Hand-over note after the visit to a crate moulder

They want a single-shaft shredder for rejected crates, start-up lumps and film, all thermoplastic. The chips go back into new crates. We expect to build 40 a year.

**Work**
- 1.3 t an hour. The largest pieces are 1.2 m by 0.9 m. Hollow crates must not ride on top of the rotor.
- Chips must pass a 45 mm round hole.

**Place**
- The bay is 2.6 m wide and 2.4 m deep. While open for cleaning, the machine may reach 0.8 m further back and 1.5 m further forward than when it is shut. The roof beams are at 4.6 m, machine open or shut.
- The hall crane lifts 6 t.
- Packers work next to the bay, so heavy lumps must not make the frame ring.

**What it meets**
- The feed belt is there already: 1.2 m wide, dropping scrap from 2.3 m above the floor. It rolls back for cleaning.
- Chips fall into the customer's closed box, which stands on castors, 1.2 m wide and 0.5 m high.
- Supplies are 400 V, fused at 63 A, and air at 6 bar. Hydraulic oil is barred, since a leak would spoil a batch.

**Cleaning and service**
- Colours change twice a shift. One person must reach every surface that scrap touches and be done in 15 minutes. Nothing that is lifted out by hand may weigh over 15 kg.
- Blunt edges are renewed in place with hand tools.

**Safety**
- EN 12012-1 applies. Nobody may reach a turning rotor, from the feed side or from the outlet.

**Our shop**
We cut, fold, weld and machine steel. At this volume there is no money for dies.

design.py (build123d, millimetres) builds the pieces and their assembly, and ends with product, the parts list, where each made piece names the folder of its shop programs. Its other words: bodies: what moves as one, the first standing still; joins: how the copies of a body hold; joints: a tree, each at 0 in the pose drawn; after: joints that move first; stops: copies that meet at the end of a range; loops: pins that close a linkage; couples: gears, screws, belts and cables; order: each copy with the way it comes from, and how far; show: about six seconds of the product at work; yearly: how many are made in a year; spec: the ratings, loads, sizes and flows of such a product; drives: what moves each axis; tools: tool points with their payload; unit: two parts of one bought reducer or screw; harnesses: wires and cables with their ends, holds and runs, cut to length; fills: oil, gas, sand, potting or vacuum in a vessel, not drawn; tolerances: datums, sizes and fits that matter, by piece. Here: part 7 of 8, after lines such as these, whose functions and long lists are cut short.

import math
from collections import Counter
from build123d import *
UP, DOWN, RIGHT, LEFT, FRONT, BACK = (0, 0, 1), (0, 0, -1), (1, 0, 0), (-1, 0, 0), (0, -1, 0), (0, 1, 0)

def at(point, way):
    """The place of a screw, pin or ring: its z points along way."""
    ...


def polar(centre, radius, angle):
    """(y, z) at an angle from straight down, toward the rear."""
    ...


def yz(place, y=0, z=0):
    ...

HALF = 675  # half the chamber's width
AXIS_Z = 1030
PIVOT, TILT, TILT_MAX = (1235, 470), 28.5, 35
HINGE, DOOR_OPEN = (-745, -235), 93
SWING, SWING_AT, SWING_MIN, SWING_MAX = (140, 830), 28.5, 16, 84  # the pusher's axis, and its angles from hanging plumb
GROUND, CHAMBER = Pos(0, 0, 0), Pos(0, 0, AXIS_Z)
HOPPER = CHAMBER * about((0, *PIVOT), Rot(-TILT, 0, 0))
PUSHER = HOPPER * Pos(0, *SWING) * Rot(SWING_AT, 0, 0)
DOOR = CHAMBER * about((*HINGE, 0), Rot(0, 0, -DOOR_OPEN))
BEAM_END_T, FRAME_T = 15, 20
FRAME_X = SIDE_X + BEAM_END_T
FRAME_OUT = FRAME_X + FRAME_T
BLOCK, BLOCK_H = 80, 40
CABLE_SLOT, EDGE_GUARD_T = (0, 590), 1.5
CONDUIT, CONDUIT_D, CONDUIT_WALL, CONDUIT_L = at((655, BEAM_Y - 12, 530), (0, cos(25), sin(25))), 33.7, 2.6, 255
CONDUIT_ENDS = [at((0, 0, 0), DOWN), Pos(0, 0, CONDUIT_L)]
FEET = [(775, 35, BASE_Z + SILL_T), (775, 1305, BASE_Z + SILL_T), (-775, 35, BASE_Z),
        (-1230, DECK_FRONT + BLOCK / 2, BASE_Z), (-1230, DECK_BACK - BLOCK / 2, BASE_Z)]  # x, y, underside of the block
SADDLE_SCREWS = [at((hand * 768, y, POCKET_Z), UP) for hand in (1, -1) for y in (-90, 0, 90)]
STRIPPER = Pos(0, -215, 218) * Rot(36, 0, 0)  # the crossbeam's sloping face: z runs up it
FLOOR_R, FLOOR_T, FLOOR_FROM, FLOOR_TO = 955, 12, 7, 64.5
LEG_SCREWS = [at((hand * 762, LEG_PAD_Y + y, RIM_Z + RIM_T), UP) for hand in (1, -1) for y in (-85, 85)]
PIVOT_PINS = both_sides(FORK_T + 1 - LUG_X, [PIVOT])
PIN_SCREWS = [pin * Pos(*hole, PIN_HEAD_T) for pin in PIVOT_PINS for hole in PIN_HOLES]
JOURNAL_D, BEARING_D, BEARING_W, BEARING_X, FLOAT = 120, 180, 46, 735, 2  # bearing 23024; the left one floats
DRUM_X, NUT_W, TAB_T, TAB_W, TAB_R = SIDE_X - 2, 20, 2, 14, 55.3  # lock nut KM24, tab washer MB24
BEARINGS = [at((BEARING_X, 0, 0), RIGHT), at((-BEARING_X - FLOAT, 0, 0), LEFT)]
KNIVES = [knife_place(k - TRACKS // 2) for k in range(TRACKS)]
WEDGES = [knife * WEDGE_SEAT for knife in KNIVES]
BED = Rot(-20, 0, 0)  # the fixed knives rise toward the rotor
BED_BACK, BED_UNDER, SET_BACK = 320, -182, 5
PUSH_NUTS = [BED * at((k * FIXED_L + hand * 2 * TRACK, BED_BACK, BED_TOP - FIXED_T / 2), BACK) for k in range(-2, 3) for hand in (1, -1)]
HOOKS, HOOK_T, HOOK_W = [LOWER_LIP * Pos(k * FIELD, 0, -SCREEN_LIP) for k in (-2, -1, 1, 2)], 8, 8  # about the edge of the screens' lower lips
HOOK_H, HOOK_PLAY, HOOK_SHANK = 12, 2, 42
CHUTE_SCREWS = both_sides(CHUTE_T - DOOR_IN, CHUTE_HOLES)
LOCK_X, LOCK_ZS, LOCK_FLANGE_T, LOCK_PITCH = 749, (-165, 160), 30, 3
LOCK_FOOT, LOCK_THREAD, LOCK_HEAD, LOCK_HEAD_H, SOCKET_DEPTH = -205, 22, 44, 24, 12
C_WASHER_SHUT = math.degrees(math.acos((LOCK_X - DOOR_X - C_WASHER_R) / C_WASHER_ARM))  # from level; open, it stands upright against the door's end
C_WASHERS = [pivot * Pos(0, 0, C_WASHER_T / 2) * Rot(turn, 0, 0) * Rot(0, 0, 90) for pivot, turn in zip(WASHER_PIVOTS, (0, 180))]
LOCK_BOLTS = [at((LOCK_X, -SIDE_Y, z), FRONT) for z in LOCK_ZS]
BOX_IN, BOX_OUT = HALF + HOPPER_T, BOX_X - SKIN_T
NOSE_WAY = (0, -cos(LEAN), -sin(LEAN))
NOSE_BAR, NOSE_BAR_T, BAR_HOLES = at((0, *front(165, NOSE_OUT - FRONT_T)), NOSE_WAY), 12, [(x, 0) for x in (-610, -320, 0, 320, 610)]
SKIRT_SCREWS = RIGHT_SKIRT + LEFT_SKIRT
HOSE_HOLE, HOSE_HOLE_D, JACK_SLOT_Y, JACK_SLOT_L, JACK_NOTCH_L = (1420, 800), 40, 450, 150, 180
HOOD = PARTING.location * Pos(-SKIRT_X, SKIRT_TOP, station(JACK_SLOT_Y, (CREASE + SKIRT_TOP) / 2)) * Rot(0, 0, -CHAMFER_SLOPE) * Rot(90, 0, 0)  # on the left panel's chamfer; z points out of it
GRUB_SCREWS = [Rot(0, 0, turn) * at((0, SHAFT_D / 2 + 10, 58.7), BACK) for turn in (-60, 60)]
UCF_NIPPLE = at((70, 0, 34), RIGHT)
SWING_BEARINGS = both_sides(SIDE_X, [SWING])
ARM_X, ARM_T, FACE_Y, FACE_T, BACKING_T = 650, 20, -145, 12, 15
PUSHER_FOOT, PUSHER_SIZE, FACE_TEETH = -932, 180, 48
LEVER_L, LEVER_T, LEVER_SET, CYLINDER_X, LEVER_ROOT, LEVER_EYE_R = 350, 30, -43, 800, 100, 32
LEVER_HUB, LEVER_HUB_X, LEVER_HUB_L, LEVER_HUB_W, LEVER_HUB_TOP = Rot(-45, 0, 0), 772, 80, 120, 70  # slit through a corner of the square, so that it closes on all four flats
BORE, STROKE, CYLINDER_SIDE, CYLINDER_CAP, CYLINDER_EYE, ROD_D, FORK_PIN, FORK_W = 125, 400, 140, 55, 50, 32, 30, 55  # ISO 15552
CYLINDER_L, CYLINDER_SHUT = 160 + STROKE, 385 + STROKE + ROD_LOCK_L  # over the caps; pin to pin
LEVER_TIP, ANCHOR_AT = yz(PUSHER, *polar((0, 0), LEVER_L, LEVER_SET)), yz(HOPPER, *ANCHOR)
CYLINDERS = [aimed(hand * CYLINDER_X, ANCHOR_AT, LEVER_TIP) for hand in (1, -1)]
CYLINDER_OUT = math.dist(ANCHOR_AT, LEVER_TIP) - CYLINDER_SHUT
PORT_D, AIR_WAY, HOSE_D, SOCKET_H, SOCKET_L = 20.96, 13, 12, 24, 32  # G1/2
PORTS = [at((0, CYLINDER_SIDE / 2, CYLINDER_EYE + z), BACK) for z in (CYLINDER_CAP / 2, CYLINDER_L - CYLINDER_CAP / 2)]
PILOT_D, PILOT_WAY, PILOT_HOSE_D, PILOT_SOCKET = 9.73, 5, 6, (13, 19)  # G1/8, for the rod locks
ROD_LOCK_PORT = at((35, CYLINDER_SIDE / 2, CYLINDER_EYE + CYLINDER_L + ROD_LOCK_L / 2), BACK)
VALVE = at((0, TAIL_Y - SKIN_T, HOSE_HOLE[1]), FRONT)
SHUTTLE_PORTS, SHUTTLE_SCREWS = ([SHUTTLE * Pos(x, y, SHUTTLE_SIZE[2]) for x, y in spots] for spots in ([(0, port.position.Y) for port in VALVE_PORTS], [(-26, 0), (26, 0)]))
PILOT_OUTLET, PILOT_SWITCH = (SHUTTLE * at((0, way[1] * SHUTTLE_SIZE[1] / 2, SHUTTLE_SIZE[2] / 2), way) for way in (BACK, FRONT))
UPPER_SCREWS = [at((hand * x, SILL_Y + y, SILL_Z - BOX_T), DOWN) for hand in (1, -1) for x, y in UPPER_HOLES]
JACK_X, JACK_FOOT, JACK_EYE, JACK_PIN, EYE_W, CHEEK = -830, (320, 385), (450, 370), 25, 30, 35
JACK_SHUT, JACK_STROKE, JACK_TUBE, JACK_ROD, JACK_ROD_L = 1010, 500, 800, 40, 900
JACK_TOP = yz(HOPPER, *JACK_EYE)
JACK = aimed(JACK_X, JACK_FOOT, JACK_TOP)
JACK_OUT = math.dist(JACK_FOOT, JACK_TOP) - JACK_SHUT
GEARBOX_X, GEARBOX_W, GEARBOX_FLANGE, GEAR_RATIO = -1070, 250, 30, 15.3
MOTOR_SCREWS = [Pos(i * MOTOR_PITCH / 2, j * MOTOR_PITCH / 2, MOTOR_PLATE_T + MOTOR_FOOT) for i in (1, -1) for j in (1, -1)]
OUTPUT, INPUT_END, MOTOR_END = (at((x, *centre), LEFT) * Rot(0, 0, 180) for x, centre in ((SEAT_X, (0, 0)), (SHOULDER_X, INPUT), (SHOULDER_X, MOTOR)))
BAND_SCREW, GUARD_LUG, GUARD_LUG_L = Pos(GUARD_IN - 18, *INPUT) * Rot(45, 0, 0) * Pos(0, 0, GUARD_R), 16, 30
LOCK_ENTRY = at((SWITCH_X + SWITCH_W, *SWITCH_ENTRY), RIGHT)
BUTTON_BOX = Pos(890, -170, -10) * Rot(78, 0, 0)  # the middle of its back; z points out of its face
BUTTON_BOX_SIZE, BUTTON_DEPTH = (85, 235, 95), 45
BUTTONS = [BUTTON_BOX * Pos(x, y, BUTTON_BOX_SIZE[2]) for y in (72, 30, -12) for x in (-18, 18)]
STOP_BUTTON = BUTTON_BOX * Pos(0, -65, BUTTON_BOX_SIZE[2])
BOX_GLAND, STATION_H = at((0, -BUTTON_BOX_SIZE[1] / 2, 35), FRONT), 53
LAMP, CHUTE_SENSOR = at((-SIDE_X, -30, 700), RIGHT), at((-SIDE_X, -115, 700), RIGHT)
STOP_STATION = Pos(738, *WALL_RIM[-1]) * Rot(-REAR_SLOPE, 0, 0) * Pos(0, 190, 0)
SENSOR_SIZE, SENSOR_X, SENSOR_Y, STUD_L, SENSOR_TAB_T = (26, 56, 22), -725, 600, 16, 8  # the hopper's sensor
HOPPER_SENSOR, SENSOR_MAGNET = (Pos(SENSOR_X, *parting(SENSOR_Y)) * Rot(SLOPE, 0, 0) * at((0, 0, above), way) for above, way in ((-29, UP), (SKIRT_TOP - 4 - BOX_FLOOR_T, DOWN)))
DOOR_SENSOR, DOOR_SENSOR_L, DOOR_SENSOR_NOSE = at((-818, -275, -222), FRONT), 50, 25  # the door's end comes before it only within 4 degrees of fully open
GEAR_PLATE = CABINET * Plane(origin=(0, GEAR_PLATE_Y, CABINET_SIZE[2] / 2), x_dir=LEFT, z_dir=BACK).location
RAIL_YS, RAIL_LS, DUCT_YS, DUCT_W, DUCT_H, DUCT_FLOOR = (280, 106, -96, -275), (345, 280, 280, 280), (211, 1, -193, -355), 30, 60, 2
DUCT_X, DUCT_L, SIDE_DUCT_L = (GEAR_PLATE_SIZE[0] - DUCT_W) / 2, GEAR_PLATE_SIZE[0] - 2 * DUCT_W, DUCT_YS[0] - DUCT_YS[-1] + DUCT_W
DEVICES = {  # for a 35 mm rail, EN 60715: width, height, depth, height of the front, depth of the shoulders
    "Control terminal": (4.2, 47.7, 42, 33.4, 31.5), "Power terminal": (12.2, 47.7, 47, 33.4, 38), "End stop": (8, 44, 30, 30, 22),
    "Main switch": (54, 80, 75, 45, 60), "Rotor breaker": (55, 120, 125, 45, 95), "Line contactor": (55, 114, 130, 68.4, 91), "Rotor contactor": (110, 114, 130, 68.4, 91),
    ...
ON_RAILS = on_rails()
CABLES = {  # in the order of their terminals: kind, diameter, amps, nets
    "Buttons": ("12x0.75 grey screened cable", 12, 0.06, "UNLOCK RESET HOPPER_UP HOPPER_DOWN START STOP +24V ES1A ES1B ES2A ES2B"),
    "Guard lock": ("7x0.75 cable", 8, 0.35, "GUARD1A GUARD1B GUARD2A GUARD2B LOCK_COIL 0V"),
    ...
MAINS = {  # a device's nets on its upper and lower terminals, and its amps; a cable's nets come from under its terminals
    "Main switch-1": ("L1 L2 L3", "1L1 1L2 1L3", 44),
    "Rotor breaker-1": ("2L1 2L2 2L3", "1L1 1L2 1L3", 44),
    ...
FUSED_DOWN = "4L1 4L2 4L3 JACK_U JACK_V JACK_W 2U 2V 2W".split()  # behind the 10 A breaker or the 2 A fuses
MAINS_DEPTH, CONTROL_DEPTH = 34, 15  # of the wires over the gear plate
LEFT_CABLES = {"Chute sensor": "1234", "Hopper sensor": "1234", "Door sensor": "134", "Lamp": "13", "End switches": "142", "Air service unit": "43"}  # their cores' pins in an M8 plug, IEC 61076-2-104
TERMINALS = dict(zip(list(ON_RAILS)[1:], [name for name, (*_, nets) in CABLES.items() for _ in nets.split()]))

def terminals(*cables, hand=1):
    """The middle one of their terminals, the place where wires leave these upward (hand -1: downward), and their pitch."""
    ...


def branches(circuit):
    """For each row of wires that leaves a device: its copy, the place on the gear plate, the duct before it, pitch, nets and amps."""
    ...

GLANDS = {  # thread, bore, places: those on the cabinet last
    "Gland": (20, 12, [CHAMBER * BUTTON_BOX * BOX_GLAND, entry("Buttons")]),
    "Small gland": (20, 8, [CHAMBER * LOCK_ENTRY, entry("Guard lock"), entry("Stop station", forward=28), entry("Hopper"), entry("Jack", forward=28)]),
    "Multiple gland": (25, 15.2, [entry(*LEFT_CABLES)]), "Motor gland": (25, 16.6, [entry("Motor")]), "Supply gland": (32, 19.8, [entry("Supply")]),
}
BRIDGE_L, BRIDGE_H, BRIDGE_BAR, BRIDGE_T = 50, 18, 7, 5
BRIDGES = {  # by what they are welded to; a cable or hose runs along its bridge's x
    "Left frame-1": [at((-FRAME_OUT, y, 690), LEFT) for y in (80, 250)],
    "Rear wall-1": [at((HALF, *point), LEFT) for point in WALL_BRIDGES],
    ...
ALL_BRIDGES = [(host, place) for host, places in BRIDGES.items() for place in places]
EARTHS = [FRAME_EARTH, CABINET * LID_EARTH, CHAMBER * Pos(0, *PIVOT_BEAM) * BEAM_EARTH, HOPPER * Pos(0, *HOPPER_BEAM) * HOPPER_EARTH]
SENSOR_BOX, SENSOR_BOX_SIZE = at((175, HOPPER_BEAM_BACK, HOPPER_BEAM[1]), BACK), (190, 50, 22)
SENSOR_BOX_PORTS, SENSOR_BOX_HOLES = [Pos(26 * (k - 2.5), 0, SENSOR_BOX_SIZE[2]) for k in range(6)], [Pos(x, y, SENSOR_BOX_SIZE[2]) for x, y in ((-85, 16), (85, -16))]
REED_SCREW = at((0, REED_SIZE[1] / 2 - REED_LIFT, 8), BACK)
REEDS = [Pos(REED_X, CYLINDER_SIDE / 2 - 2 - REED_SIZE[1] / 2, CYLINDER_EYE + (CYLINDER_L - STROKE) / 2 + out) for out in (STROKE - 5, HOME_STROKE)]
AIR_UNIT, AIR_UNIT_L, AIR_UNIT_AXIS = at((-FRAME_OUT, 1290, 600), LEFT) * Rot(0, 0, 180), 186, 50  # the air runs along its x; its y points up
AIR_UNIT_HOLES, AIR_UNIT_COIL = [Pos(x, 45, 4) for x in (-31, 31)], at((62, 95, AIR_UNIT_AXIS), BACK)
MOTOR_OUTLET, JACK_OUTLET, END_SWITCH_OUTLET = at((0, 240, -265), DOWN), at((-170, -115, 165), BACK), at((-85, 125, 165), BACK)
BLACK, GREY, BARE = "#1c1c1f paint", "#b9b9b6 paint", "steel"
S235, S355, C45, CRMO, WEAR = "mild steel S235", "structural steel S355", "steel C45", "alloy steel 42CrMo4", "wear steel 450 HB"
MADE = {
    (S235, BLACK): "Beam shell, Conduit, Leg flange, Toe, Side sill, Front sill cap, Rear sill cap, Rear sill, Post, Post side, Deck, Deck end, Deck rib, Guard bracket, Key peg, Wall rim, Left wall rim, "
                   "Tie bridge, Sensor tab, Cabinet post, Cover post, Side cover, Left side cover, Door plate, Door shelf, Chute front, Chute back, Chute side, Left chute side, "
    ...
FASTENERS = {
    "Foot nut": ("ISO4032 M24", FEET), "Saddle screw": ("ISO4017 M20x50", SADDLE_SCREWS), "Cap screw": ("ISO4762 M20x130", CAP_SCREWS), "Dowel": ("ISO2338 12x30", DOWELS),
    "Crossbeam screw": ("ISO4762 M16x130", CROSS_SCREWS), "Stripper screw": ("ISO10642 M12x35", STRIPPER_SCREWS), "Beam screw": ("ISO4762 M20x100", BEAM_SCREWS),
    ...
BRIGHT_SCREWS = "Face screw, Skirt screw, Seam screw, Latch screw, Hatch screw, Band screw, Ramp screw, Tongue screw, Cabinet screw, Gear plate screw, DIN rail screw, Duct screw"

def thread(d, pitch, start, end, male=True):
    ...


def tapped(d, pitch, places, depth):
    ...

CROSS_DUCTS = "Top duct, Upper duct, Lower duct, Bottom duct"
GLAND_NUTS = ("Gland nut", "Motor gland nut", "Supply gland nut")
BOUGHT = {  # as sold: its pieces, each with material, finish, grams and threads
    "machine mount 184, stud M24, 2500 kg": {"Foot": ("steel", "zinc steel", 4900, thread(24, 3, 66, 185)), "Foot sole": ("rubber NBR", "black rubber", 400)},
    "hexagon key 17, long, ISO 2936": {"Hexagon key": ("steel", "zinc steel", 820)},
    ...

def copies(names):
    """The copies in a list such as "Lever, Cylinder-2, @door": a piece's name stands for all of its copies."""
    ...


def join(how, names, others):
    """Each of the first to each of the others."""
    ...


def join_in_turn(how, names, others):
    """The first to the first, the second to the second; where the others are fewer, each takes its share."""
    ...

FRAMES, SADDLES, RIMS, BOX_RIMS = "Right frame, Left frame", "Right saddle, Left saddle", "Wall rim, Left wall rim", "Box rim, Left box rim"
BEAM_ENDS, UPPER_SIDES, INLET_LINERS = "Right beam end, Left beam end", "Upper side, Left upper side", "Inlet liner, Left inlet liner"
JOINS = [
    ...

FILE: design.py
    *[seam for name in ("Wall flange", RIMS, "Cover post") for seam in join_in_turn("weld", name, "Rear wall")], *join_in_turn("weld", "Wall eye", RIMS),
    *join("weld", "Rear wall, Pivot lug", "Pivot beam"), *join_in_turn("press", "Pivot bush", "Pivot lug"), *join("weld", "Floor rib, Floor lip", "Floor"), *join("weld", "Sensor tab", "Rear wall-2"),
    *join_in_turn("press", "Inner seal", "Bearing housing"), *join("press", "Outer seal", "Drive cover"), *join("press", "Bearing inner ring", "Rotor"), *join("weld", "Neck guard", "Neck flange"),
    *join("weld", "Door plate, Door shelf, Door bar", "Door end"), *join("weld", "Door rib", "Door plate, Door bar"), *join("weld", "Door shelf", "Door plate"), *join("weld", "Screen hook", "Door bar"),
    *join("weld", "Door end-1", "Lock flange"), *join("weld", "Chute side, Left chute side", "Chute front, Chute back"), *join_in_turn("weld", "Screen keeper", "Door end"),
    *join_in_turn("press", "Hinge bush", "Hinge block, Hinge block"), *join_in_turn("rests", "Screen", "Door end"), *join("rests", "Screen", "Door rib-3"), *join("snap", "Hinge circlip", "Hinge pin"),
    *join("weld", "Front wall, Back wall, Ledge, Rear deck, Hopper beam", "Hopper wall"), *join("weld", "Front wall, Nose bar, Nose cap", "Nose beam"), *join("weld", "Hopper lug", "Hopper beam"),
    *[seam for name in ("Nose cap", "Doubler", BOX_RIMS, "Box floor, Left box floor") for seam in join_in_turn("weld", name, "Hopper wall")],
    *join_in_turn("weld", "Panel frame", BOX_RIMS), *join_in_turn("weld", "Box floor, Left box floor", BOX_RIMS),
    *join_in_turn("weld", "Anchor pin", "Doubler"), *join("weld", "Jack bracket", "Doubler-2"), *join("weld", "Ledge rib", "Ledge, Back wall, Hopper beam"), *join("weld", "Ledge", "Back wall, Rear deck"),
    *join("weld", "Roof, Ceiling", UPPER_SIDES), *join("weld", f"{INLET_LINERS}, Roof, Baffle, Curtain backing", "Ceiling"),
    *join_in_turn("weld", "Upper flange", UPPER_SIDES), *join_in_turn("weld", "Upper flange", INLET_LINERS),
    *join("weld", "Pusher arm, Pusher backing, Pusher heel", "Pusher beam"), *join("weld", "Pusher heel", "Pusher arm"), *join_in_turn("snap", "Circlip", "Fork pin"),
    *join_in_turn("weld", "Lever", "Lever hub"), *join_in_turn("clamp", "Lever hub", "Pusher shaft"), *join_in_turn("press", "Lever bush", "Lever"),
    *join_in_turn("weld", "Panel strip", "Front panel, Rear panel, Left front panel, Left rear panel"),
    *join("weld", "Jack hood", "Left side panel"), *join("snap", "Grommet-1, Grommet-2", "Hopper wall-1"), *join("snap", "Grommet-3", "Hopper wall-2"),
    *join_in_turn("press", "Taper bush", "Gearbox input, Motor shaft"), *join_in_turn("press", "Taper bush", "Large pulley, Small pulley"),  # their own screws draw them tight
    *join("weld", "Guard post, Guard lug", "Guard back"), *join("weld", "Guard band", "Guard face"), *join("press", "Hatch nut", "Guard face"),
    *join("weld", "Box plate", "Switch plate"), *join("weld", "Cabinet post", "Right frame"),
    *[[bridge, host, "weld"] for bridge, (host, _) in zip(copies("Tie bridge"), ALL_BRIDGES)],
    *join_in_turn("weld", "Lifting pad", "Hopper wall"), *join_in_turn("weld", "Lifting pad", BOX_RIMS), *join_in_turn("weld", "Lifting rib", UPPER_SIDES), *join("weld", "Lifting rib", "Ceiling"),
    *[[device, copies("Terminal rail, DIN rail")[RAIL_YS.index(place.position.Y)], "clamp" if name == "End stop" else "snap"] for device, (name, place) in ON_RAILS.items()],
    *join_in_turn("snap", "Duct cover, Side duct cover", f"{CROSS_DUCTS}, Side duct"),
]


# ---- Order of assembly
def way_of(frame, way=UP):
    return list((frame * Pos(*way)).position - frame.position)


def put(names, way=UP, travel=300):
    return {"put": copies(names), "from": list(way), "travel": travel}


def lead(names, *moves):
    return {"put": copies(names), "path": [list(move) for move in moves]}


def led_in(name, places, draw, *moves):
    """Screws or pins that come in round a corner: each leaves along its axis, then by the moves, whose x is outward."""
    return [lead(f"{name}-{k}", way_of(place, (0, 0, draw)), *[(math.copysign(x, place.position.X), y, z) for x, y, z in moves]) for k, place in enumerate(places, 1)]


def from_sides(*names, travel=300, ways=(RIGHT, LEFT)):
    """For each name in turn, the first half of its copies from the right and the second from the left."""
    halves = [(found[:len(found) // 2], found[len(found) // 2:]) for found in map(copies, names)]
    return [{"put": half, "from": list(way), "travel": travel} for both in halves for half, way in zip(both, ways)]


def group(name, first, *steps):
    return {"group": name, "steps": [{"put": copies(first)}, *steps]}


def bridges_on(piece):
    return ", ".join(bridge for bridge, (host, _) in zip(copies("Tie bridge"), ALL_BRIDGES) if host == piece)


HOPPER_UP, HOPPER_DOWN, NOSE_OUTWARD = way_of(HOPPER), way_of(HOPPER, DOWN), way_of(HOPPER, NOSE_WAY)
DOOR_ENDS, DOOR_INSIDE, BOX_FACE = (way_of(DOOR, RIGHT), way_of(DOOR, LEFT)), way_of(DOOR, BACK), way_of(BUTTON_BOX)
HANDS = ((1, 1), (2, -1))
HOSE_BRIDGES = ", ".join(map(bridges_on, copies("Hopper wall")))
BASE_STEPS = [
    group("base", "Beam shell", *from_sides(BEAM_ENDS), put("Fill bar", DOWN), put("Toe", FRONT), put("Conduit", way_of(CONDUIT)), *from_sides(FRAMES), put("Rear sill", DOWN), put("Leg flange", RIGHT),
          put("Saddle pad, Leg pad"), put("Side sill, Key peg", RIGHT), put("Foot block-1", FRONT), put("Foot block-2", BACK), put("Front sill cap", FRONT), put("Rear sill cap", BACK),
          put("Deck end, Deck rib", LEFT), put("Deck", LEFT, 700), put("Post", FRONT, 400), put("Post side", FRONT, 400), put("Slide bar, Foot block-3, Foot block-4, Foot block-5", DOWN),
          put("Jack foot", LEFT), put("Torque lug, Tension block, Guard bracket"), put(f"Cabinet post, {bridges_on('Left frame-1')}", LEFT, 50),
          {"put": ["Beam fill-1"], "in_place": "poured"}),
    {"put": ["@base"]},
    *[group(f"foot {k}", f"Foot-{k}, Foot sole-{k}", put(f"Foot nut-{k}")) for k in range(1, len(FEET) + 1)],
    *[put(f"@foot {k}", DOWN) for k in range(1, len(FEET) + 1)],
    put("Lamp, Lamp lens", RIGHT), put("Chute sensor", RIGHT), put("Slot grommet", RIGHT), put("Torque bush", LEFT),
    *from_sides("Deck cover", "Deck cover screw", ways=(FRONT, BACK)),
    *[put(f"Conduit bush-{k}", way_of(CONDUIT * mouth), 100) for k, mouth in enumerate(CONDUIT_ENDS, 1)],
]
CHAMBER_STEPS = [
    put(SADDLES), *led_in("Saddle screw", SADDLE_SCREWS, 55, (100, 0, 0)), *from_sides("Latch stop screw", travel=100, ways=(LEFT, RIGHT)),
    put("Lower liner"), *from_sides("Liner pin", travel=100, ways=(LEFT, RIGHT)), put("Knife beam"), *from_sides("Beam dowel", "Beam screw"),
    group("rear frame", "Pivot beam", put("Pivot lug"), *from_sides("Pivot bush", travel=100), *from_sides("Rear wall", "Wall flange", RIMS, "Wall eye", "Cover post"), put("Sensor tab", LEFT),
          put(bridges_on("Rear wall-1"), LEFT), put(bridges_on("Rear wall-2"), RIGHT), put(bridges_on("Pivot beam-1"), BACK), put("Hopper sensor", way_of(HOPPER_SENSOR)),
          put("Hopper sensor nut", way_of(HOPPER_SENSOR, DOWN), 50)),
    put("@rear frame", UP, 600), put("Wall screw", BACK, 100), *led_in("Leg screw", LEG_SCREWS, 35, (100, 0, 0)), *from_sides("Beam tail screw"),
    *[group(f"housing {k}", f"Bearing housing-{k}", put(f"Inner seal-{k}", (hand, 0, 0)), put(f"Grease plug-{k}", BACK, 30)) for k, hand in HANDS],
    group("rotor", "Rotor", *[put(f"{name}-{k}", way_of(place), 100) for k, (knife, wedge) in enumerate(zip(KNIVES, WEDGES), 1)
                              for name, place in (("Backing block", knife), ("Rotor knife", wedge), ("Wedge", wedge), ("Wedge screw", wedge))],
          *from_sides("@housing 1, @housing 2", travel=600),
          *[put(f"Bearing outer ring-{k}, Bearing inner ring-{k}", (hand, 0, 0), 600) for k, hand in HANDS], *from_sides("Tab washer", "Lock nut", travel=600)),
    put("@rotor", UP, 800), *[lead(knife, way_of(BED, (0, SET_BACK, 0)), way_of(BED, (0, 0, 700))) for knife in copies("Fixed knife")], put("Fixed knife screw", way_of(BED, DOWN)),
    put("Push nut", way_of(BED, BACK), 100), put("Push screw", way_of(BED, BACK), 150),
    group("floor", "Floor", put("Floor rib", DOWN), put("Floor lip", BACK)), put("@floor", (0, -0.2, 1), 800), *from_sides("Floor screw"),
    put("Dowel"), put("Right cap, Left cap"), put("Cap screw"), put("Upper liner"),
    group("crossbeam", "Crossbeam", put("Stripper bar", way_of(STRIPPER, FRONT)), put("Stripper screw", way_of(STRIPPER, FRONT))), put("@crossbeam"), *from_sides("Crossbeam screw"),
    put("Barring screw", RIGHT), group("drive cover", "Drive cover", put("Outer seal", LEFT)), *from_sides("Bearing cover, @drive cover", travel=600),
    group("neck guard", "Neck flange", put("Neck guard", LEFT)), put("@neck guard", LEFT, 600), *from_sides("Cover screw", "Grease nipple", travel=600), put("Barring plug", RIGHT),
    *from_sides("Side cover, Left side cover", "Side cover screw"),
]
DRIVE_STEPS = [
    lead("Jack, Jack rod", (0, 0, 70), (0, 300, 0), (-600, 0, 0)), put("Shoulder screw-1", LEFT, 120),
    lead("Motor plate", (0, 0, 100), (-700, 0, 0)), put("Slide washer", UP, 100), put("Slide screw", UP, 100), put("Tension nut", FRONT, 50), put("Tension screw", FRONT, 120),
    lead("Motor, Motor shaft", (0, 0, 100), (-800, 0, 0)), *[lead(f"Motor screw-{k + 1}", (0, 0, 47), (0, math.copysign(150, screw.position.Y), 0)) for k, screw in enumerate(MOTOR_SCREWS)],
    put("Rotor key"), put("Gearbox, Gearbox output, Gearbox input", LEFT, 500), put("Rotor end plate", LEFT), put("Rotor end screw", LEFT),
    lead("Torque link-1", (0, 100, 15), (-400, 0, 0)), put("Torque link-2", LEFT), put("Link bolt", LEFT), put("Link washer", RIGHT, 50), put("Link nut", RIGHT, 50),
    group("guard back", "Guard back", put("Guard post, Guard lug, Guard mount", LEFT)), put("@guard back", LEFT), put("Guard washer", LEFT), put("Guard back screw, Guard foot screw", LEFT),
    put("Large pulley, Small pulley", LEFT), put("Taper bush", LEFT), {"put": ["Belt-1"], "in_place": "wound"},  # it is endless, and is laid on with the motor slid forward
    group("guard", "Guard face", put("Hatch nut", RIGHT), put("Guard band", RIGHT)), put("@guard", LEFT), put("Guard screw, Guard hatch", LEFT), put("Hatch screw", LEFT),
    put("Band screw", way_of(BAND_SCREW), 50),
]
HOPPER_STEPS = [
    group("nose", "Nose beam", put("Nose bar", way_of(HOPPER * NOSE_BAR, DOWN))),
    group("lower hopper", "Front wall", put("@nose", NOSE_OUTWARD), *from_sides("Nose cap"), put("Hopper wall-1", RIGHT),
          *[put(name, LEFT, 1500) for name in ("Back wall", "Ledge", "Hopper beam", "Ledge rib", "Rear deck")], put("Hopper lug", HOPPER_DOWN), put("Hopper wall-2", LEFT),
          *from_sides("Doubler", "Anchor pin", HOSE_BRIDGES), put("Jack bracket", LEFT), put(bridges_on("Hopper beam-1"), way_of(HOPPER, BACK), 100),
          *from_sides("Lifting pad", BOX_RIMS, "Box floor, Left box floor", "Panel frame")),
    group("upper hopper", "Ceiling", put("Curtain backing, Lifting rib", HOPPER_UP), put("Baffle", HOPPER_DOWN, 1500), *from_sides(INLET_LINERS, "Upper flange", UPPER_SIDES),
          put("Roof", HOPPER_UP, 1500), *[put(name, HOPPER_DOWN, 1500) for name in ("Curtain clamp", "Curtain washer", "Curtain screw")]),
    group("pusher", "Pusher beam", put("Pusher backing", way_of(PUSHER, FRONT)), *from_sides("Pusher arm"), put("Pusher heel", way_of(PUSHER, BACK)), put("Pusher face", way_of(PUSHER, FRONT)),
          put("Face screw", way_of(PUSHER, FRONT)), *[put(name, way_of(PUSHER, DOWN)) for name in (*copies("Wiper shim"), "Wiper", "Wiper screw")]),
    *[group(f"lever {k}", f"Lever hub-{k}", put(f"Lever-{k}", way_of(PUSHER * LEVER_HUB, DOWN)), put(f"Lever bush-{k}", (hand, 0, 0)),
            put(f"Pinch screw-{2 * k - 1}, Pinch screw-{2 * k}", way_of(PUSHER * LEVER_HUB, BACK))) for k, hand in HANDS],
    *[group(f"cylinder {k}", f"Cylinder-{k}, Cylinder rod-{k}", put(f"@lever {k}", way_of(CYLINDERS[0])), put(f"Fork pin-{k}", (hand, 0, 0)), put(f"Circlip-{k}", (-hand, 0, 0))) for k, hand in HANDS],
    group("air valve", "Air valve", *[put(name, way_of(HOPPER * VALVE)) for name in ("Shuttle block", "Shuttle block screw", "Tee fitting")],
          put("Silencer, Feed elbow-2, Pressure switch", HOPPER_DOWN), put("Pilot tee", HOPPER_UP)),
    group("left panel", "Left side panel", put("Jack hood", way_of(HOPPER * HOOD), 100)),
    *[group(panel.lower(), panel, put(f"Panel strip-{k}", way))
      for k, (panel, way) in enumerate((("Front panel", LEFT), ("Rear panel", LEFT), ("Left front panel", RIGHT), ("Left rear panel", RIGHT)), 1)],
    group("hopper", "@lower hopper", put("@pusher", HOPPER_DOWN, 1200), *from_sides("Pusher shaft", ways=(LEFT, RIGHT)), *from_sides("Hub screw"),
          *[put(f"Flange bearing-{k}, Flange bearing ring-{k}", (hand, 0, 0)) for k, hand in HANDS],
          *led_in("Grub screw", [HOPPER * bearing * screw for bearing in SWING_BEARINGS for screw in GRUB_SCREWS], 15, (200, 0, 0)),
          *led_in("Flange bearing nipple", [HOPPER * bearing * UCF_NIPPLE for bearing in SWING_BEARINGS], 15, (200, 0, 0)),
          *from_sides("Flange bearing screw", "@cylinder 1, @cylinder 2", "Lever washer", "Lever screw", "Anchor washer", "Anchor screw"),
          *led_in("Flow control", [cylinder * port for cylinder in CYLINDERS for port in PORTS], 15, (200, 0, 0)), put("@air valve", HOPPER_DOWN, 400), put("Valve screw", way_of(HOPPER, BACK)),
          *led_in("Pilot elbow", [cylinder * ROD_LOCK_PORT for cylinder in CYLINDERS], 15, (200, 0, 0)), put("Grommet-1, Grommet-2", RIGHT, 50), put("Grommet-3", LEFT, 50),
          *[lead(f"Reed switch-{k}", way_of(CYLINDERS[0], (0, 0, CYLINDER_EYE + CYLINDER_L / 2 - reed.position.Z)), way_of(CYLINDERS[0], (0, 20, 0)), (300, 0, 0)) for k, reed in enumerate(REEDS, 1)],
          *led_in("Reed screw", [CYLINDERS[0] * reed * REED_SCREW for reed in REEDS], 20, (300, 0, 0)), put("Sensor box", way_of(HOPPER, BACK), 100), put("Sensor box screw", way_of(HOPPER, BACK), 100),
          put("Sensor magnet", way_of(HOPPER * SENSOR_MAGNET), 50), put("Magnet nut", way_of(HOPPER * SENSOR_MAGNET, DOWN), 30),
          put("@upper hopper", HOPPER_UP), *led_in("Upper screw", [HOPPER * screw for screw in UPPER_SCREWS], 65, (200, 0, 0)),
          *[put(name, NOSE_OUTWARD) for name in ("Seal strip", "Seal bar", "Seal bar washer", "Seal bar screw")],
          put("Sill strip", way_of(HOPPER, FRONT)), put("Sill screw", HOPPER_DOWN, 100)),
    put("@hopper", way_of(JACK), 1200), *led_in("Pivot pin", PIVOT_PINS, 100, (0, 500, -500)), *led_in("Pivot pin screw", PIN_SCREWS, 40, (0, 500, -500)), put("Shoulder screw-2", LEFT),
    *from_sides("@front panel, @rear panel, @left front panel, @left rear panel", "Side panel, @left panel", "Panel screw", "Seam screw"), *[put(name, way_of(screw), 50) for name, screw in zip(copies("Skirt screw"), SKIRT_SCREWS)],
]
DOOR_STEPS = [
    group("chute", "Chute front", put("Chute side, Left chute side", DOOR_INSIDE), put("Chute back", DOOR_INSIDE)),
    *[group(f"hinge {k}", f"Hinge block-{k}", put(f"Hinge bush-{k}"), put(f"Hinge bush-{k + 2}", DOWN)) for k in (1, 2)],
    group("door", "Door plate", put("Door rib", DOOR_INSIDE), put("Door shelf", DOOR_ENDS[0], 1500), put("Door bar", DOOR_INSIDE), *from_sides("Door end", "Screen keeper", ways=DOOR_ENDS),
          put("Screen hook", DOOR_INSIDE), put("Lock flange", DOOR_ENDS[0]), put("@hinge 1, @hinge 2", DOOR_ENDS[1]), put("Hinge screw", DOOR_ENDS[0], 80),
          put("@chute", DOWN), *[lead(f"Chute screw-{k}", *[way_of(DOOR, move) for move in (way_of(screw, (0, 0, 25)), (0, 0, 150), (0, 500, 0))]) for k, screw in enumerate(CHUTE_SCREWS, 1)],
          *from_sides("Latch", "Latch screw", ways=DOOR_ENDS),
          put("Handle", way_of(DOOR, FRONT)), lead("Handle screw", way_of(DOOR, (0, 25, 0)), (0, 0, -190), way_of(DOOR, (0, 500, 0))), put("Tongue", DOOR_INSIDE), put("Tongue screw", DOOR_INSIDE),
          *[put(name, way_of(DOOR, FRONT), 150) for name in ("Swing washer", "Washer spring", "Washer pivot")]),
    put("Thrust washer", FRONT), put("@door", FRONT, 400), put("Hinge pin", UP, 550), put("Hinge circlip-1", UP, 30), put("Hinge circlip-2", DOWN, 30),
    lead("Screen", (0, 0, HOOK_H + 4), way_of(DOOR, (0, 300, 0))) | {"turn": {"at": list((DOOR * HOOKS[0]).position), "axis": DOOR_ENDS[1], "angle": 6}},
    put("Lock bolt, Door ramp", FRONT), put("Ramp screw", FRONT),
]
CONTROL_STEPS = [
    put("Guard lock, Guard lock head", FRONT), put("Guard lock screw", RIGHT), group("switch plate", "Switch plate", put("Box plate", RIGHT)),
    put("@switch plate", RIGHT), put("Switch plate screw", RIGHT), put("Button box", BOX_FACE), put("Button box screw", BOX_FACE),
    group("button lid", "Button box lid", put("Stop plate", BOX_FACE), put("Amber button, Blue button, White button, Green button, Black button, Stop button", BOX_FACE),
          put("Button nut", way_of(BUTTON_BOX, DOWN))),
    put("Stop station, Stop station head", way_of(STOP_STATION), 50), put("Stop station screw", way_of(STOP_STATION), 50),
    group("door sensor", "Sensor bracket", put("Door sensor", FRONT, 80), put("Door sensor nut-1", FRONT, 50), put("Door sensor nut-2", BACK, 50)), put("@door sensor", LEFT, 60), put("Bracket screw", LEFT, 60),
    group("air unit", "Air service unit", put("Feed elbow-1", FRONT, 50)), put("@air unit", LEFT, 100), put("Air unit screw", LEFT, 100),
    put("Cabinet", BACK, 400), put("Cabinet screw", LEFT, 50),
    *[put(gland, way_of(place), 50) for name, (*_, places) in GLANDS.items() for gland, place in zip(copies(name), places)],
    *[lead(nuts, (0, 0, -20), (0, 300, 0)) for nuts in GLAND_NUTS],
    group("gear plate", "Gear plate", put("Terminal rail, DIN rail", BACK), put("DIN rail screw", BACK), *[put(device, LEFT if name == "End stop" else BACK, 400) for device, (name, _) in ON_RAILS.items()],
          put(CROSS_DUCTS, BACK), put("Side duct", BACK), put("Duct screw", BACK)),
    group("cabinet lid", "Cabinet lid", put("Main switch handle", BACK), put("Handle nut, Earth screw-2", FRONT)),
    put("@gear plate", BACK), put("Gear plate screw", BACK), lead("Earth screw-4", way_of(EARTHS[3], (0, 0, 20)), way_of(HOPPER, (0, 600, 0))),
    *[put(f"Earth screw-{k}", way_of(EARTHS[k - 1]), 50) for k in (3, 1)],
    put("Duct cover", BACK), put("Side duct cover", BACK), put("@button lid", BOX_FACE), put("@cabinet lid", BACK), lead("Hexagon key", (0, 0, 2.5), (60, 0, 0)),
]


# ---- Wiring
WIRED = "Earth screw-1"  # the step after which frame and cabinet are wired
TAIL, LONG_TAIL = 107, 112  # of a cable, from a gland in the first or second row to its terminals


def spot(place, x=0, y=0, z=0):
    return list((place * Pos(x, y, z)).position)


def end(copy, by, place, **more):
    """The wires leave along the place's z, and stand in a row along its x."""
    return {"on": copy, "by": by, "at": spot(place), "out": way_of(place), "row": way_of(place, RIGHT), **more}


def terminal_end(*cables):
    copy, place, pitch = terminals(*cables)
    return end(copy, "ferrule", GEAR_PLATE * place, pitch=pitch, fitted_in_place=True)


def earth_end(k, way):
    return {"on": f"Earth screw-{k}", "by": "ring M8", "at": spot(EARTHS[k - 1]), "out": list(way), "row": way_of(EARTHS[k - 1])}


def front_end(copy, x):
    name, place = ON_RAILS[copy]
    return end(copy, "ferrule", GEAR_PLATE * place * Pos(x, 0, DEVICES[name][2]))


def gland_hold(name, k=1):
    place = GLANDS[name][2][k - 1]
    return {"by": f"{name}-{k}", "at": spot(place, z=15), "along": way_of(place)}


def tie(host, k, d):
    """Round the kth bridge on that piece and a bundle of d."""
    place = BRIDGES[host][k]
    return {"tie": copies(bridges_on(host))[k], "at": spot(place, z=BRIDGE_H + d / 2 + 0.2), "along": way_of(place, RIGHT)}


def fork(point, along):
    return {"at": list(point), "along": list(along)}


def cable(name, start, finish, first=1):
    """first: the pin of its first core on the terminals' end."""
    kind, d, amps, nets = CABLES[name]
    colours, pins = ("brown", "black", "grey", "green-yellow") if nets.endswith("PE") else ["black"] * 12, LEFT_CABLES.get(name, range(1, 13))
    return {"kind": kind, "d": d, "from": start, "to": finish,
            "cores": [[net, str(pin), str(k), colour, amps * (net != "PE")] for k, (net, pin, colour) in enumerate(zip(nets.split(), pins, colours), first)]}


def wire_size(net, amps, mains):
    """A phase is sized for the fuse or breaker ahead of it."""
    if mains and net != "PE":
        amps = 10 if net in FUSED_DOWN else 63
    section = 16 if amps > 20 else 4 if amps > 10 else 1.5 if mains or amps > 1 else 0.75
    return f"{section} mm2 " + ("green-yellow" if net == "PE" else "black 600 V" if mains else "blue")


def cabinet_harness(name, circuit):
    """Laid on the bench. A trunk runs down one side duct and along the cross ducts; from it a branch goes to each row of terminals.
    A net is a star from its block, or a chain."""
    mains, rows = circuit is MAINS, branches(circuit)
    hand, depth = (1, MAINS_DEPTH) if mains else (-1, CONTROL_DEPTH)
    ends = {key: end(copy, "ferrule", GEAR_PLATE * place, pitch=pitch) for key, (copy, place, _, pitch, *_) in rows.items()}
    points, onward, pins, wires, holds, runs = {}, {}, {}, [], {}, []
    for k in sorted({duct for _, _, duct, *_ in rows.values()}):
        last = f"corner {k}"
        points[last], onward[last] = spot(GEAR_PLATE, hand * DUCT_X, DUCT_YS[k], depth), []
        onward.get(f"corner {k - 1}", []).append(last)
        onward[last] += [f"corner {k - 1}"] * (k > 0)
        for x, key in sorted(((place.position.X, key) for key, (_, place, duct, *_) in rows.items() if duct == k), reverse=mains):
            here = f"{key} fork"
            points[here], onward[here] = spot(GEAR_PLATE, x, DUCT_YS[k], depth), [last, key]
            onward[last].append(here)
            last = here
    for key, (*_, nets, amps) in rows.items():
        for k, net in enumerate(nets, 1):
            pins.setdefault(net, []).append((f"{key}.{k}", amps))
    for start in (node for node in onward if len(onward[node]) > 2):
        holds[start] = fork(points[start], UP if "corner" in start else RIGHT)
        for node in onward[start]:
            way = [start, node]
            while len(onward.get(way[-1], ())) == 2:
                way += set(onward[way[-1]]) - set(way)
            if way[-1] not in holds:
                runs.append({"via": [start, 0, *map(points.get, way[1:-1]), way[-1]], "dressed": True})
    if mains:
        ends |= {"frame": earth_end(1, DOWN), "door": earth_end(2, DOWN)}
        runs += [{"via": ["Rotor contactor-1 top fork", 0, spot(GEAR_PLATE, -32, 244, 48), spot(GEAR_PLATE, -50, 255, 115), spot(GEAR_PLATE, -180, 260, 122), "frame"], "dressed": True},
                 ["Earth block-1 foot fork", 310, spot(GEAR_PLATE, 118, -165, 48), spot(GEAR_PLATE, 110, -150, 125), "door"]]
        pins["PE"] += [("frame.1", 44), ("door.1", 16)]
    for net, found in pins.items():
        block = [pin for pin in found if "block" in pin[0]]
        pairs = zip(block, [pin for pin in found if pin not in block], strict=True) if block else zip(found, found[1:])
        wires += [[net, a, b, wire_size(net, min(i, j), mains), min(i, j) * (net != "PE")] for (a, i), (b, j) in pairs]
    return {"name": name, "after": "Duct screw-1", "ends": ends, "holds": holds, "runs": runs, "wires": wires}

def front_harness():
    """From the button box and the guard lock through the conduit and along the right wall."""
    box, buttons = CHAMBER * BUTTON_BOX, copies("Amber button, Blue button, White button, Green button, Black button, Stop button")
    nets, wire = CABLES["Buttons"][3].split(), "0.75 mm2 blue"
    return {
        "name": "Buttons and lock", "after": WIRED,
        "ends": {**{f"s{k}": end(name, "ferrule", CHAMBER * place * at((0, 0, -BUTTON_DEPTH), DOWN), pitch=4) for k, (name, place) in enumerate(zip(buttons, [*BUTTONS, STOP_BUTTON]), 1)},
                 "sheath": {"by": "strip", "at": spot(box * BOX_GLAND, z=-14), "along": way_of(box, BACK)}, "lock": end("Guard lock-1", "lead", CHAMBER * LOCK_ENTRY * Pos(0, 0, -10)),
                 "x1": terminal_end("Buttons"), "x2": terminal_end("Guard lock")},
        "holds": {"g1": gland_hold("Gland"), "g2": gland_hold("Gland", 2), "g3": gland_hold("Small gland"), "g4": gland_hold("Small gland", 2),
                  "meet": fork(spot(CONDUIT, z=-20), way_of(CONDUIT)), "part": tie("Pivot beam-1", 6, 20), **{f"t{k}": tie("Rear wall-1", k, 20) for k in range(3)},
                  **{f"y{k}": fork(spot(box, y=y, z=14), way_of(box, BACK)) for k, y in enumerate((55, 15, -25, -55), 1)}},
        "runs": [["sheath", 29, "g1", 730, [830, -215, 770], [775, -150, 635], [FRAME_OUT - 10, *CABLE_SLOT], "meet"],
                 ["lock", 25, "g3", 770, [850, -160, 880], [790, -215, 730], [680, -190, 690], [655, -60, 520], "meet"],
                 ["meet", 600, spot(CONDUIT, z=CONDUIT_L + 10), [645, 385, 790], "t0", 303, "t1", 283, "t2", 425, "part"], ["part", 325, "g2", TAIL, "x1"], ["part", 220, "g4", TAIL, "x2"],
                 ["sheath", 60, "y4", 31, "y3", 42, "y2", 42, "y1"], *[[f"y{(k + 1) // 2}", 85, f"s{k}"] for k in range(1, 8)]],
        "wires": [*[[net, f"sheath.{k}", f"s{k}.2", wire, 0.01] for k, net in enumerate(nets[:6], 1)], ["+24V", "sheath.7", "s6.1", wire, 0.06],
                  *[["+24V", f"s{k + 1}.1", f"s{k}.1", wire, 0.05] for k in range(1, 6)], *[[net, f"sheath.{k + 7}", f"s7.{k}", wire, 0.05] for k, net in enumerate(nets[7:], 1)]],
        "cables": [cable("Buttons", "sheath", "x1"), cable("Guard lock", "lock", "x2")],
    }


def left_harness():
    """Six thin cables gather along the left side and cross on the pivot beam."""
    stud, cores = at((0, 0, -STUD_L), DOWN), [name for name in TERMINALS.values() if name in LEFT_CABLES]
    outlets = [("Chute sensor-1", CHUTE_SENSOR * stud), ("Hopper sensor-1", CHAMBER * HOPPER_SENSOR * stud), ("Door sensor-1", CHAMBER * DOOR_SENSOR * at((0, 0, DOOR_SENSOR_NOSE - DOOR_SENSOR_L), DOWN)),
               ("Lamp-1", LAMP * stud), ("Jack-1", JACK * END_SWITCH_OUTLET), ("Air service unit-1", AIR_UNIT * AIR_UNIT_COIL)]
    return {
        "name": "Left side", "after": WIRED,
        "ends": {**{name: end(copy, "M8 4", place, keyed="numbered sleeves") for name, (copy, place) in zip(LEFT_CABLES, outlets)}, "x": terminal_end(*LEFT_CABLES)},
        "holds": {**{f"f{k}": tie("Left frame-1", k, 11) for k in range(2)}, **{f"w{k}": tie("Rear wall-2", k, 14) for k in range(3)},
                  **{f"b{k}": tie("Pivot beam-1", k, 16) for k in range(3)}, "g": gland_hold("Multiple gland")},
        "runs": [{"via": ["f0", 173, "f1", 340, [-720, 350, 720], "w0", 303, "w1", 283, "w2", 565, [-560, 1260, 1080], "b0", 353, "b1", 353, "b2", 265, "g"], "cover": "ties"},
                 ["g", TAIL, "x"], ["Chute sensor", 230, [-775, -70, 690], "f0"], ["Lamp", 135, "f0"], ["Door sensor", 350, [-820, -90, 770], "f0"],
                 ["End switches", 645, [-850, 600, 560], [-660, 640, 740], "w1"], ["Hopper sensor", 640, [-725, 720, 1080], [-690, 880, 970], "w2"],
                 ["Air service unit", 760, [-770, 1280, 760], [-725, 1310, 760], [-600, 1300, 950], "b0"]],
        "cables": [cable(name, name, "x", cores.index(name) + 1) for name in LEFT_CABLES],
    }


def motor_harness():
    return {
        "name": "Motors", "after": WIRED,
        "ends": {"motor": end("Motor-1", "lead", CHAMBER * MOTOR_END * MOTOR_OUTLET), "jack": end("Jack-1", "lead", JACK * JACK_OUTLET), "x1": terminal_end("Motor"), "x2": terminal_end("Jack")},
        "holds": {"g1": gland_hold("Motor gland"), "g2": gland_hold("Small gland", 5), "wall": tie("Rear wall-2", 3, 8), **{f"t{k}": tie("Pivot beam-1", k, 25) for k in (7, 3, 4)}},
        "runs": [["motor", 770, [-680, 900, 780], "t7", 320, "t3", 282, "t4", 400, [290, 1290, 1215], "g1", TAIL, "x1"],
                 ["jack", 800, [-990, 450, 550], "wall", 560, "t7"], ["t4", 450, [300, 1345, 1220], "g2", LONG_TAIL, "x2"]],
        "cables": [cable("Motor", "motor", "x1"), cable("Jack", "jack", "x2")],
    }


def single_cable(name, start, gland, *via, **holds):
    return {"name": name, "after": WIRED, "ends": {"far": start, "x": terminal_end(name)}, "holds": {"g": gland, **holds}, "runs": [["far", *via, "x"]],
            "cables": [cable(name, "far", "x")]}


def box_lead(name, port, start, nets, amps, *via):
    """From a coil or a reed switch to a socket of the distributor on the hopper's beam."""
    return {"name": name, "after": "Sensor box screw-1", "runs": [["far", *via, "box"]],
            "ends": {"far": start, "box": end("Sensor box-1", "M12 4", HOPPER * SENSOR_BOX * SENSOR_BOX_PORTS[port], keyed="numbered sleeves")},
            "cables": [{"kind": "2x0.34 cable", "d": 4, "from": "far", "to": "box", "cores": [[net, str(k), pin, colour, amps] for k, (net, pin, colour) in enumerate(nets, 1)]}]}


def hose(name, after, start, finish, *via, d=HOSE_D, **holds):
    return {"name": name, "after": after, "ends": {"from": start, "to": finish}, "holds": holds, "runs": [["from", *via, "to"]],
            "cables": [{"kind": "blue PU hose", "d": d, "from": "from", "to": "to"}]}


def socket(copy, place, way=BACK, height=SOCKET_H, length=SOCKET_L):
    return end(copy, "fitting", place * at((0, 0, height), way) * Pos(0, 0, length))


def through_wall(hand, hole, z):
    return [spot(HOPPER, hand * x, hole[0], hole[1] + z) for x in (HALF - 30, BOX_IN + 10)]


def cylinder_hose(cylinder, port):
    """The longer hose is tied to the wall, clear of the cylinder's rear fitting."""
    hand = 1 - 2 * cylinder
    wall = through_wall(hand, HOSE_HOLE, 16 * port - 8)
    via, holds = ([1005, *wall, "t", 480], {"t": tie(f"Hopper wall-{cylinder + 1}", 0, HOSE_D)}) if port else ([960, *wall], {})
    return hose(f"{('Right', 'Left')[cylinder]} {('push', 'return')[port]} hose", "Sensor box screw-1", socket(f"Tee fitting-{port + 1}", HOPPER * VALVE * SHUTTLE_PORTS[port], (hand, 0, 0)),
                socket(f"Flow control-{2 * cylinder + port + 1}", CYLINDERS[cylinder] * PORTS[port]), *via, **holds)


def pilot_hose(cylinder):
    hand = 1 - 2 * cylinder
    return hose(f"{('Right', 'Left')[cylinder]} rod lock hose", "Sensor box screw-1", socket("Pilot tee-1", HOPPER * VALVE * PILOT_OUTLET, (hand, 0, 0), *PILOT_SOCKET),
                socket(f"Pilot elbow-{cylinder + 1}", CYLINDERS[cylinder] * ROD_LOCK_PORT, BACK, *PILOT_SOCKET), 1075, *through_wall(hand, (HOSE_HOLE[0] + 11, HOSE_HOLE[1]), 2), "t", (585, 575)[cylinder],
                d=PILOT_HOSE_D, t=tie(f"Hopper wall-{cylinder + 1}", 1, PILOT_HOSE_D))


# ---- Motion
def hinge(name, on, moves, point, axis, **more):
    return {"name": name, "type": "hinge", "on": on, "moves": moves, "at": list(point), "axis": list(axis), **more}


def strut(name, on, place, stroke):
    """A jack or cylinder that swings on its rear eye, and its rod."""
    return [hinge(f"{name} swing", on, name, place.position, RIGHT),
            {"name": f"{name} stroke", "type": "slide", "on": name, "moves": f"{name} rod", "at": list(place.position), "axis": way_of(place), "range": stroke}]


PUSHER_FRONT, PUSHER_BACK = SWING_MIN - SWING_AT, SWING_MAX - SWING_AT
LOCKS, WASHER_SWING = ("lower", "upper"), 90 + C_WASHER_SHUT

product = {
    "name": "Single-shaft plastics shredder",
    "yearly": 40,
    "pieces": {
        **{name: {"folder": name.lower().replace(" ", "_"), "material": material, "finish": finish} for (material, finish), names in MADE.items() for name in names.split(", ")},
        "Lock bolt": {"folder": "lock_bolt", "material": CRMO, "finish": "blackened steel", **thread(24, LOCK_PITCH, 2 * LOCK_PITCH, -LOCK_THREAD)},
        "Tension block": {"folder": "tension_block", "material": S355, "finish": BLACK, **thread(16, 2, 0, -25, male=False)},
        "Rotor": {"folder": "rotor", "material": CRMO, "finish": BARE, "threads": [
            {"male": True, "d": JOURNAL_D, "pitch": 2, "from": spot(bearing, z=BEARING_W), "to": spot(bearing, z=BEARING_W + TAB_T + NUT_W)} for bearing in BEARINGS]},
        "Left beam end": {"folder": "left_beam_end", "material": S355, "finish": BLACK, **tapped(12, 1.75, [Pos(FRAME_X, 0, 0) * stud for stud in (LAMP, CHUTE_SENSOR)], BEAM_END_T)},
        "Foot block": {"folder": "foot_block", "material": S355, "finish": BLACK, **thread(24, 3, 0, BLOCK_H, male=False)},
        "Knife beam": {"folder": "knife_beam", "material": S355, "finish": BARE, **tapped(12, 1.75, PUSH_NUTS, 30)},
        "Right saddle": {"folder": "right_saddle", "material": S355, "finish": BLACK, **tapped(24, 3, LOCK_BOLTS[:1], 34)},
        "Right cap": {"folder": "right_cap", "material": S355, "finish": BLACK, **tapped(24, 3, LOCK_BOLTS[1:], 34)},
        **{name: {"bought": standard} for name, (standard, _) in FASTENERS.items()},
        **{name: {"bought": FASTENERS[name][0], "finish": "zinc steel"} for name in BRIGHT_SCREWS.split(", ")},
        **{name: {"bought": sold, "material": material, "finish": finish, "grams": grams, **dict(*more)} for sold, parts in BOUGHT.items() for name, (material, finish, grams, *more) in parts.items()},
    },
    "bodies": {
        "frame": ["Beam shell-1"],
        "rotor": copies("Rotor, Rotor knife, Backing block, Wedge, Wedge screw, Bearing inner ring, Tab washer, Lock nut, Rotor key, Gearbox output, Rotor end plate, Rotor end screw, Barring screw"),
        "input shaft": copies("Gearbox input, Large pulley, Taper bush-1"),
        "motor shaft": copies("Motor shaft, Small pulley, Taper bush-2"),
        "door": copies("Door plate, Door shelf, Door end, Door rib, Door bar, Lock flange, Screen, Chute front, Chute back, Chute side, Left chute side, Chute screw, Latch, Latch screw, "
                       "Screen keeper, Screen hook, Washer pivot, Washer spring, Handle, Handle screw, Tongue, Tongue screw, Hinge block, Hinge bush, Hinge screw"),
        "lower washer": ["Swing washer-1"],
        "upper washer": ["Swing washer-2"],
        "lower lock bolt": ["Lock bolt-1"],
        "upper lock bolt": ["Lock bolt-2"],
        "hopper": copies(f"Hopper wall, Doubler, {BOX_RIMS}, Box floor, Left box floor, Panel frame, Side panel, Left side panel, Front panel, Left front panel, Rear panel, Left rear panel, Panel strip, Seam screw, Panel screw, Skirt screw, Front wall, Nose beam, Nose bar, Nose cap, "
                         "Seal strip, Seal bar, Seal bar screw, Back wall, Ledge, Ledge rib, Rear deck, Hopper beam, Hopper lug, Pivot pin, Pivot pin screw, Jack bracket, Shoulder screw-2, "
                         f"Anchor pin, Anchor washer, Anchor screw, Flange bearing, Flange bearing screw, {UPPER_SIDES}, {INLET_LINERS}, Roof, Ceiling, Baffle, Upper flange, Upper screw, "
                         "Seal bar washer, Curtain backing, Curtain clamp, Curtain washer, Curtain screw, Air valve, Tee fitting, Valve screw, Silencer, Feed elbow-2, Grommet, Sensor box, Sensor box screw, "
                         "Shuttle block, Shuttle block screw, Pilot tee, Pressure switch, "
                         f"Lifting rib, Jack hood, Sill strip, Sill screw, Sensor magnet, Magnet nut, Earth screw-4, Lifting pad, Flange bearing nipple, {bridges_on('Hopper beam-1')}, {HOSE_BRIDGES}"),
        "pusher": copies("Pusher arm, Pusher beam, Pusher backing, Pusher heel, Pusher face, Face screw, Wiper shim, Wiper, Wiper screw, Pusher shaft, Hub screw, Flange bearing ring, Grub screw, "
                         "Lever, Lever hub, Lever bush, Pinch screw, Lever washer, Lever screw"),
        "right cylinder": copies("Cylinder-1, Flow control-1, Flow control-2, Pilot elbow-1, Reed switch, Reed screw"),
        "right cylinder rod": copies("Cylinder rod-1, Fork pin-1, Circlip-1"),
        "left cylinder": copies("Cylinder-2, Flow control-3, Flow control-4, Pilot elbow-2"),
        "left cylinder rod": copies("Cylinder rod-2, Fork pin-2, Circlip-2"),
        "jack": ["Jack-1"],
        "jack rod": ["Jack rod-1"],
    },
    "joins": JOINS,
    "joints": [  # buttons, toggle latches, main switch and the cabinet's door move as sold, and have no joints
        hinge("rotor", "frame", "rotor", CHAMBER.position, LEFT),
        hinge("input shaft", "frame", "input shaft", (CHAMBER * INPUT_END).position, LEFT),
        hinge("motor", "frame", "motor shaft", (CHAMBER * MOTOR_END).position, LEFT),
        hinge("tilt", "frame", "hopper", (0, *yz(CHAMBER, *PIVOT)), LEFT, range=[-TILT, TILT_MAX - TILT]),
        hinge("pusher", "hopper", "pusher", PUSHER.position, RIGHT, range=[PUSHER_FRONT, PUSHER_BACK]),  # the cylinders' cushioned ends lie about a degree beyond
        hinge("door", "frame", "door", (*HINGE, AXIS_Z), UP, range=[0, DOOR_OPEN], holds_by="hand"),
        *[hinge(f"{name} washer", "door", f"{name} washer", (DOOR * washer).position, way_of(DOOR * washer, DOWN), range=[0, WASHER_SWING], after={"door": DOOR_OPEN},
                holds_by=[f"Washer spring-{k}", f"Swing washer-{k}"]) for k, (name, washer) in enumerate(zip(LOCKS, C_WASHERS), 1)],
        *[{"name": f"{name} lock", "type": "screw", "on": "frame", "moves": f"{name} lock bolt", "at": list((CHAMBER * bolt).position), "axis": list(BACK), "pitch": LOCK_PITCH,
           "range": [0, 360], "after": {"door": DOOR_OPEN, f"{name} washer": WASHER_SWING}} for name, bolt in zip(LOCKS, LOCK_BOLTS)],  # until the head seats; they can also be screwed right out
        *strut("jack", "frame", JACK, [-JACK_OUT, JACK_STROKE - JACK_OUT]),
        *strut("right cylinder", "hopper", CYLINDERS[0], [-CYLINDER_OUT, STROKE - CYLINDER_OUT]),
        *strut("left cylinder", "hopper", CYLINDERS[1], [-CYLINDER_OUT, STROKE - CYLINDER_OUT]),
    ],
    "loops": [
        {"between": ["jack rod", "hopper"], "at": [JACK_X, *JACK_TOP], "axis": list(RIGHT)},
        {"between": ["right cylinder rod", "pusher"], "at": [CYLINDER_X, *LEVER_TIP], "axis": list(RIGHT)},
        {"between": ["left cylinder rod", "pusher"], "at": [-CYLINDER_X, *LEVER_TIP], "axis": list(RIGHT)},
    ],
    "stops": [
        {"joint": "tilt", "at": -TILT, "between": ["Nose beam-1", "Crossbeam-1"]},
        {"joint": "door", "at": 0, "between": ["Hinge block-1", "Left saddle-1"]},
        {"joint": "door", "at": DOOR_OPEN, "between": ["Lock flange-1", "Right saddle-1"]},
        *[{"joint": f"{name} washer", "at": 0, "between": [f"Swing washer-{k}", "Door end-1"]} for k, name in enumerate(LOCKS, 1)],
    ],
    "couples": [
        {"follows": "input shaft", "drive": "rotor", "ratio": GEAR_RATIO, "between": ["Gearbox input-1", "Gearbox output-1"], "unit": True},
        {"follows": "motor", "drive": "input shaft", "between": ["Small pulley-1", "Large pulley-1"], "belt": "Belt-1"},
    ],
    "drives": [
        {"joint": "rotor", "by": ["Motor-1", "Motor shaft-1"], "rated": 3250, "peak": 8000, "speed": 360, "brake": False},  # 143 N m through 24.5:1, less 7%
        {"joint": "tilt", "by": ["Jack-1", "Jack rod-1"], "rated": 18000, "peak": 18000, "speed": 0.7, "brake": True},  # the brake is the jack's self-locking worm
        {"joint": "pusher", "by": ["Cylinder-1", "Cylinder rod-1"], "rated": 3600, "peak": 3900, "speed": 20, "brake": True},  # the pull of both cylinders, and the hold of their rod locks
    ],
    "tools": [
        {"on": "Floor-1", "at": [0, *yz(CHAMBER, *polar(SWING, FLOOR_R, 25))], "payload_kg": 500},  # a hopper full of lumps
        {"on": "Pusher face-1", "at": [0, *yz(PUSHER, FACE_Y, PUSHER_FOOT + PUSHER_SIZE / 2)], "payload_kg": 150},
    ],
    "order": [*BASE_STEPS, *CHAMBER_STEPS, *DRIVE_STEPS, *HOPPER_STEPS, *DOOR_STEPS, *CONTROL_STEPS],
    "show": [
        {"move": {"tilt": 0.1 - TILT, "pusher": PUSHER_FRONT}, "seconds": 1},
        {"move": {"door": DOOR_OPEN}, "seconds": 0.7},
        {"move": {"lower washer": WASHER_SWING, "upper washer": WASHER_SWING}, "seconds": 0.25},
        {"move": {"lower lock": 360, "upper lock": 360}, "seconds": 0.25},
        {"move": {"rotor": 360, "pusher": PUSHER_BACK}, "seconds": 1.2, "steady": True},
        {"move": {"rotor": 720, "pusher": PUSHER_FRONT}, "seconds": 1.2, "steady": True},
        {"move": {"lower lock": 0, "upper lock": 0}, "seconds": 0.2},
        {"move": {"lower washer": 0, "upper washer": 0}, "seconds": 0.2},
        {"move": {"door": 0}, "seconds": 0.7},
        {"move": {"tilt": 0, "pusher": 0}, "seconds": 0.9},
        {"move": {"rotor": 1080}, "seconds": 1},
    ],
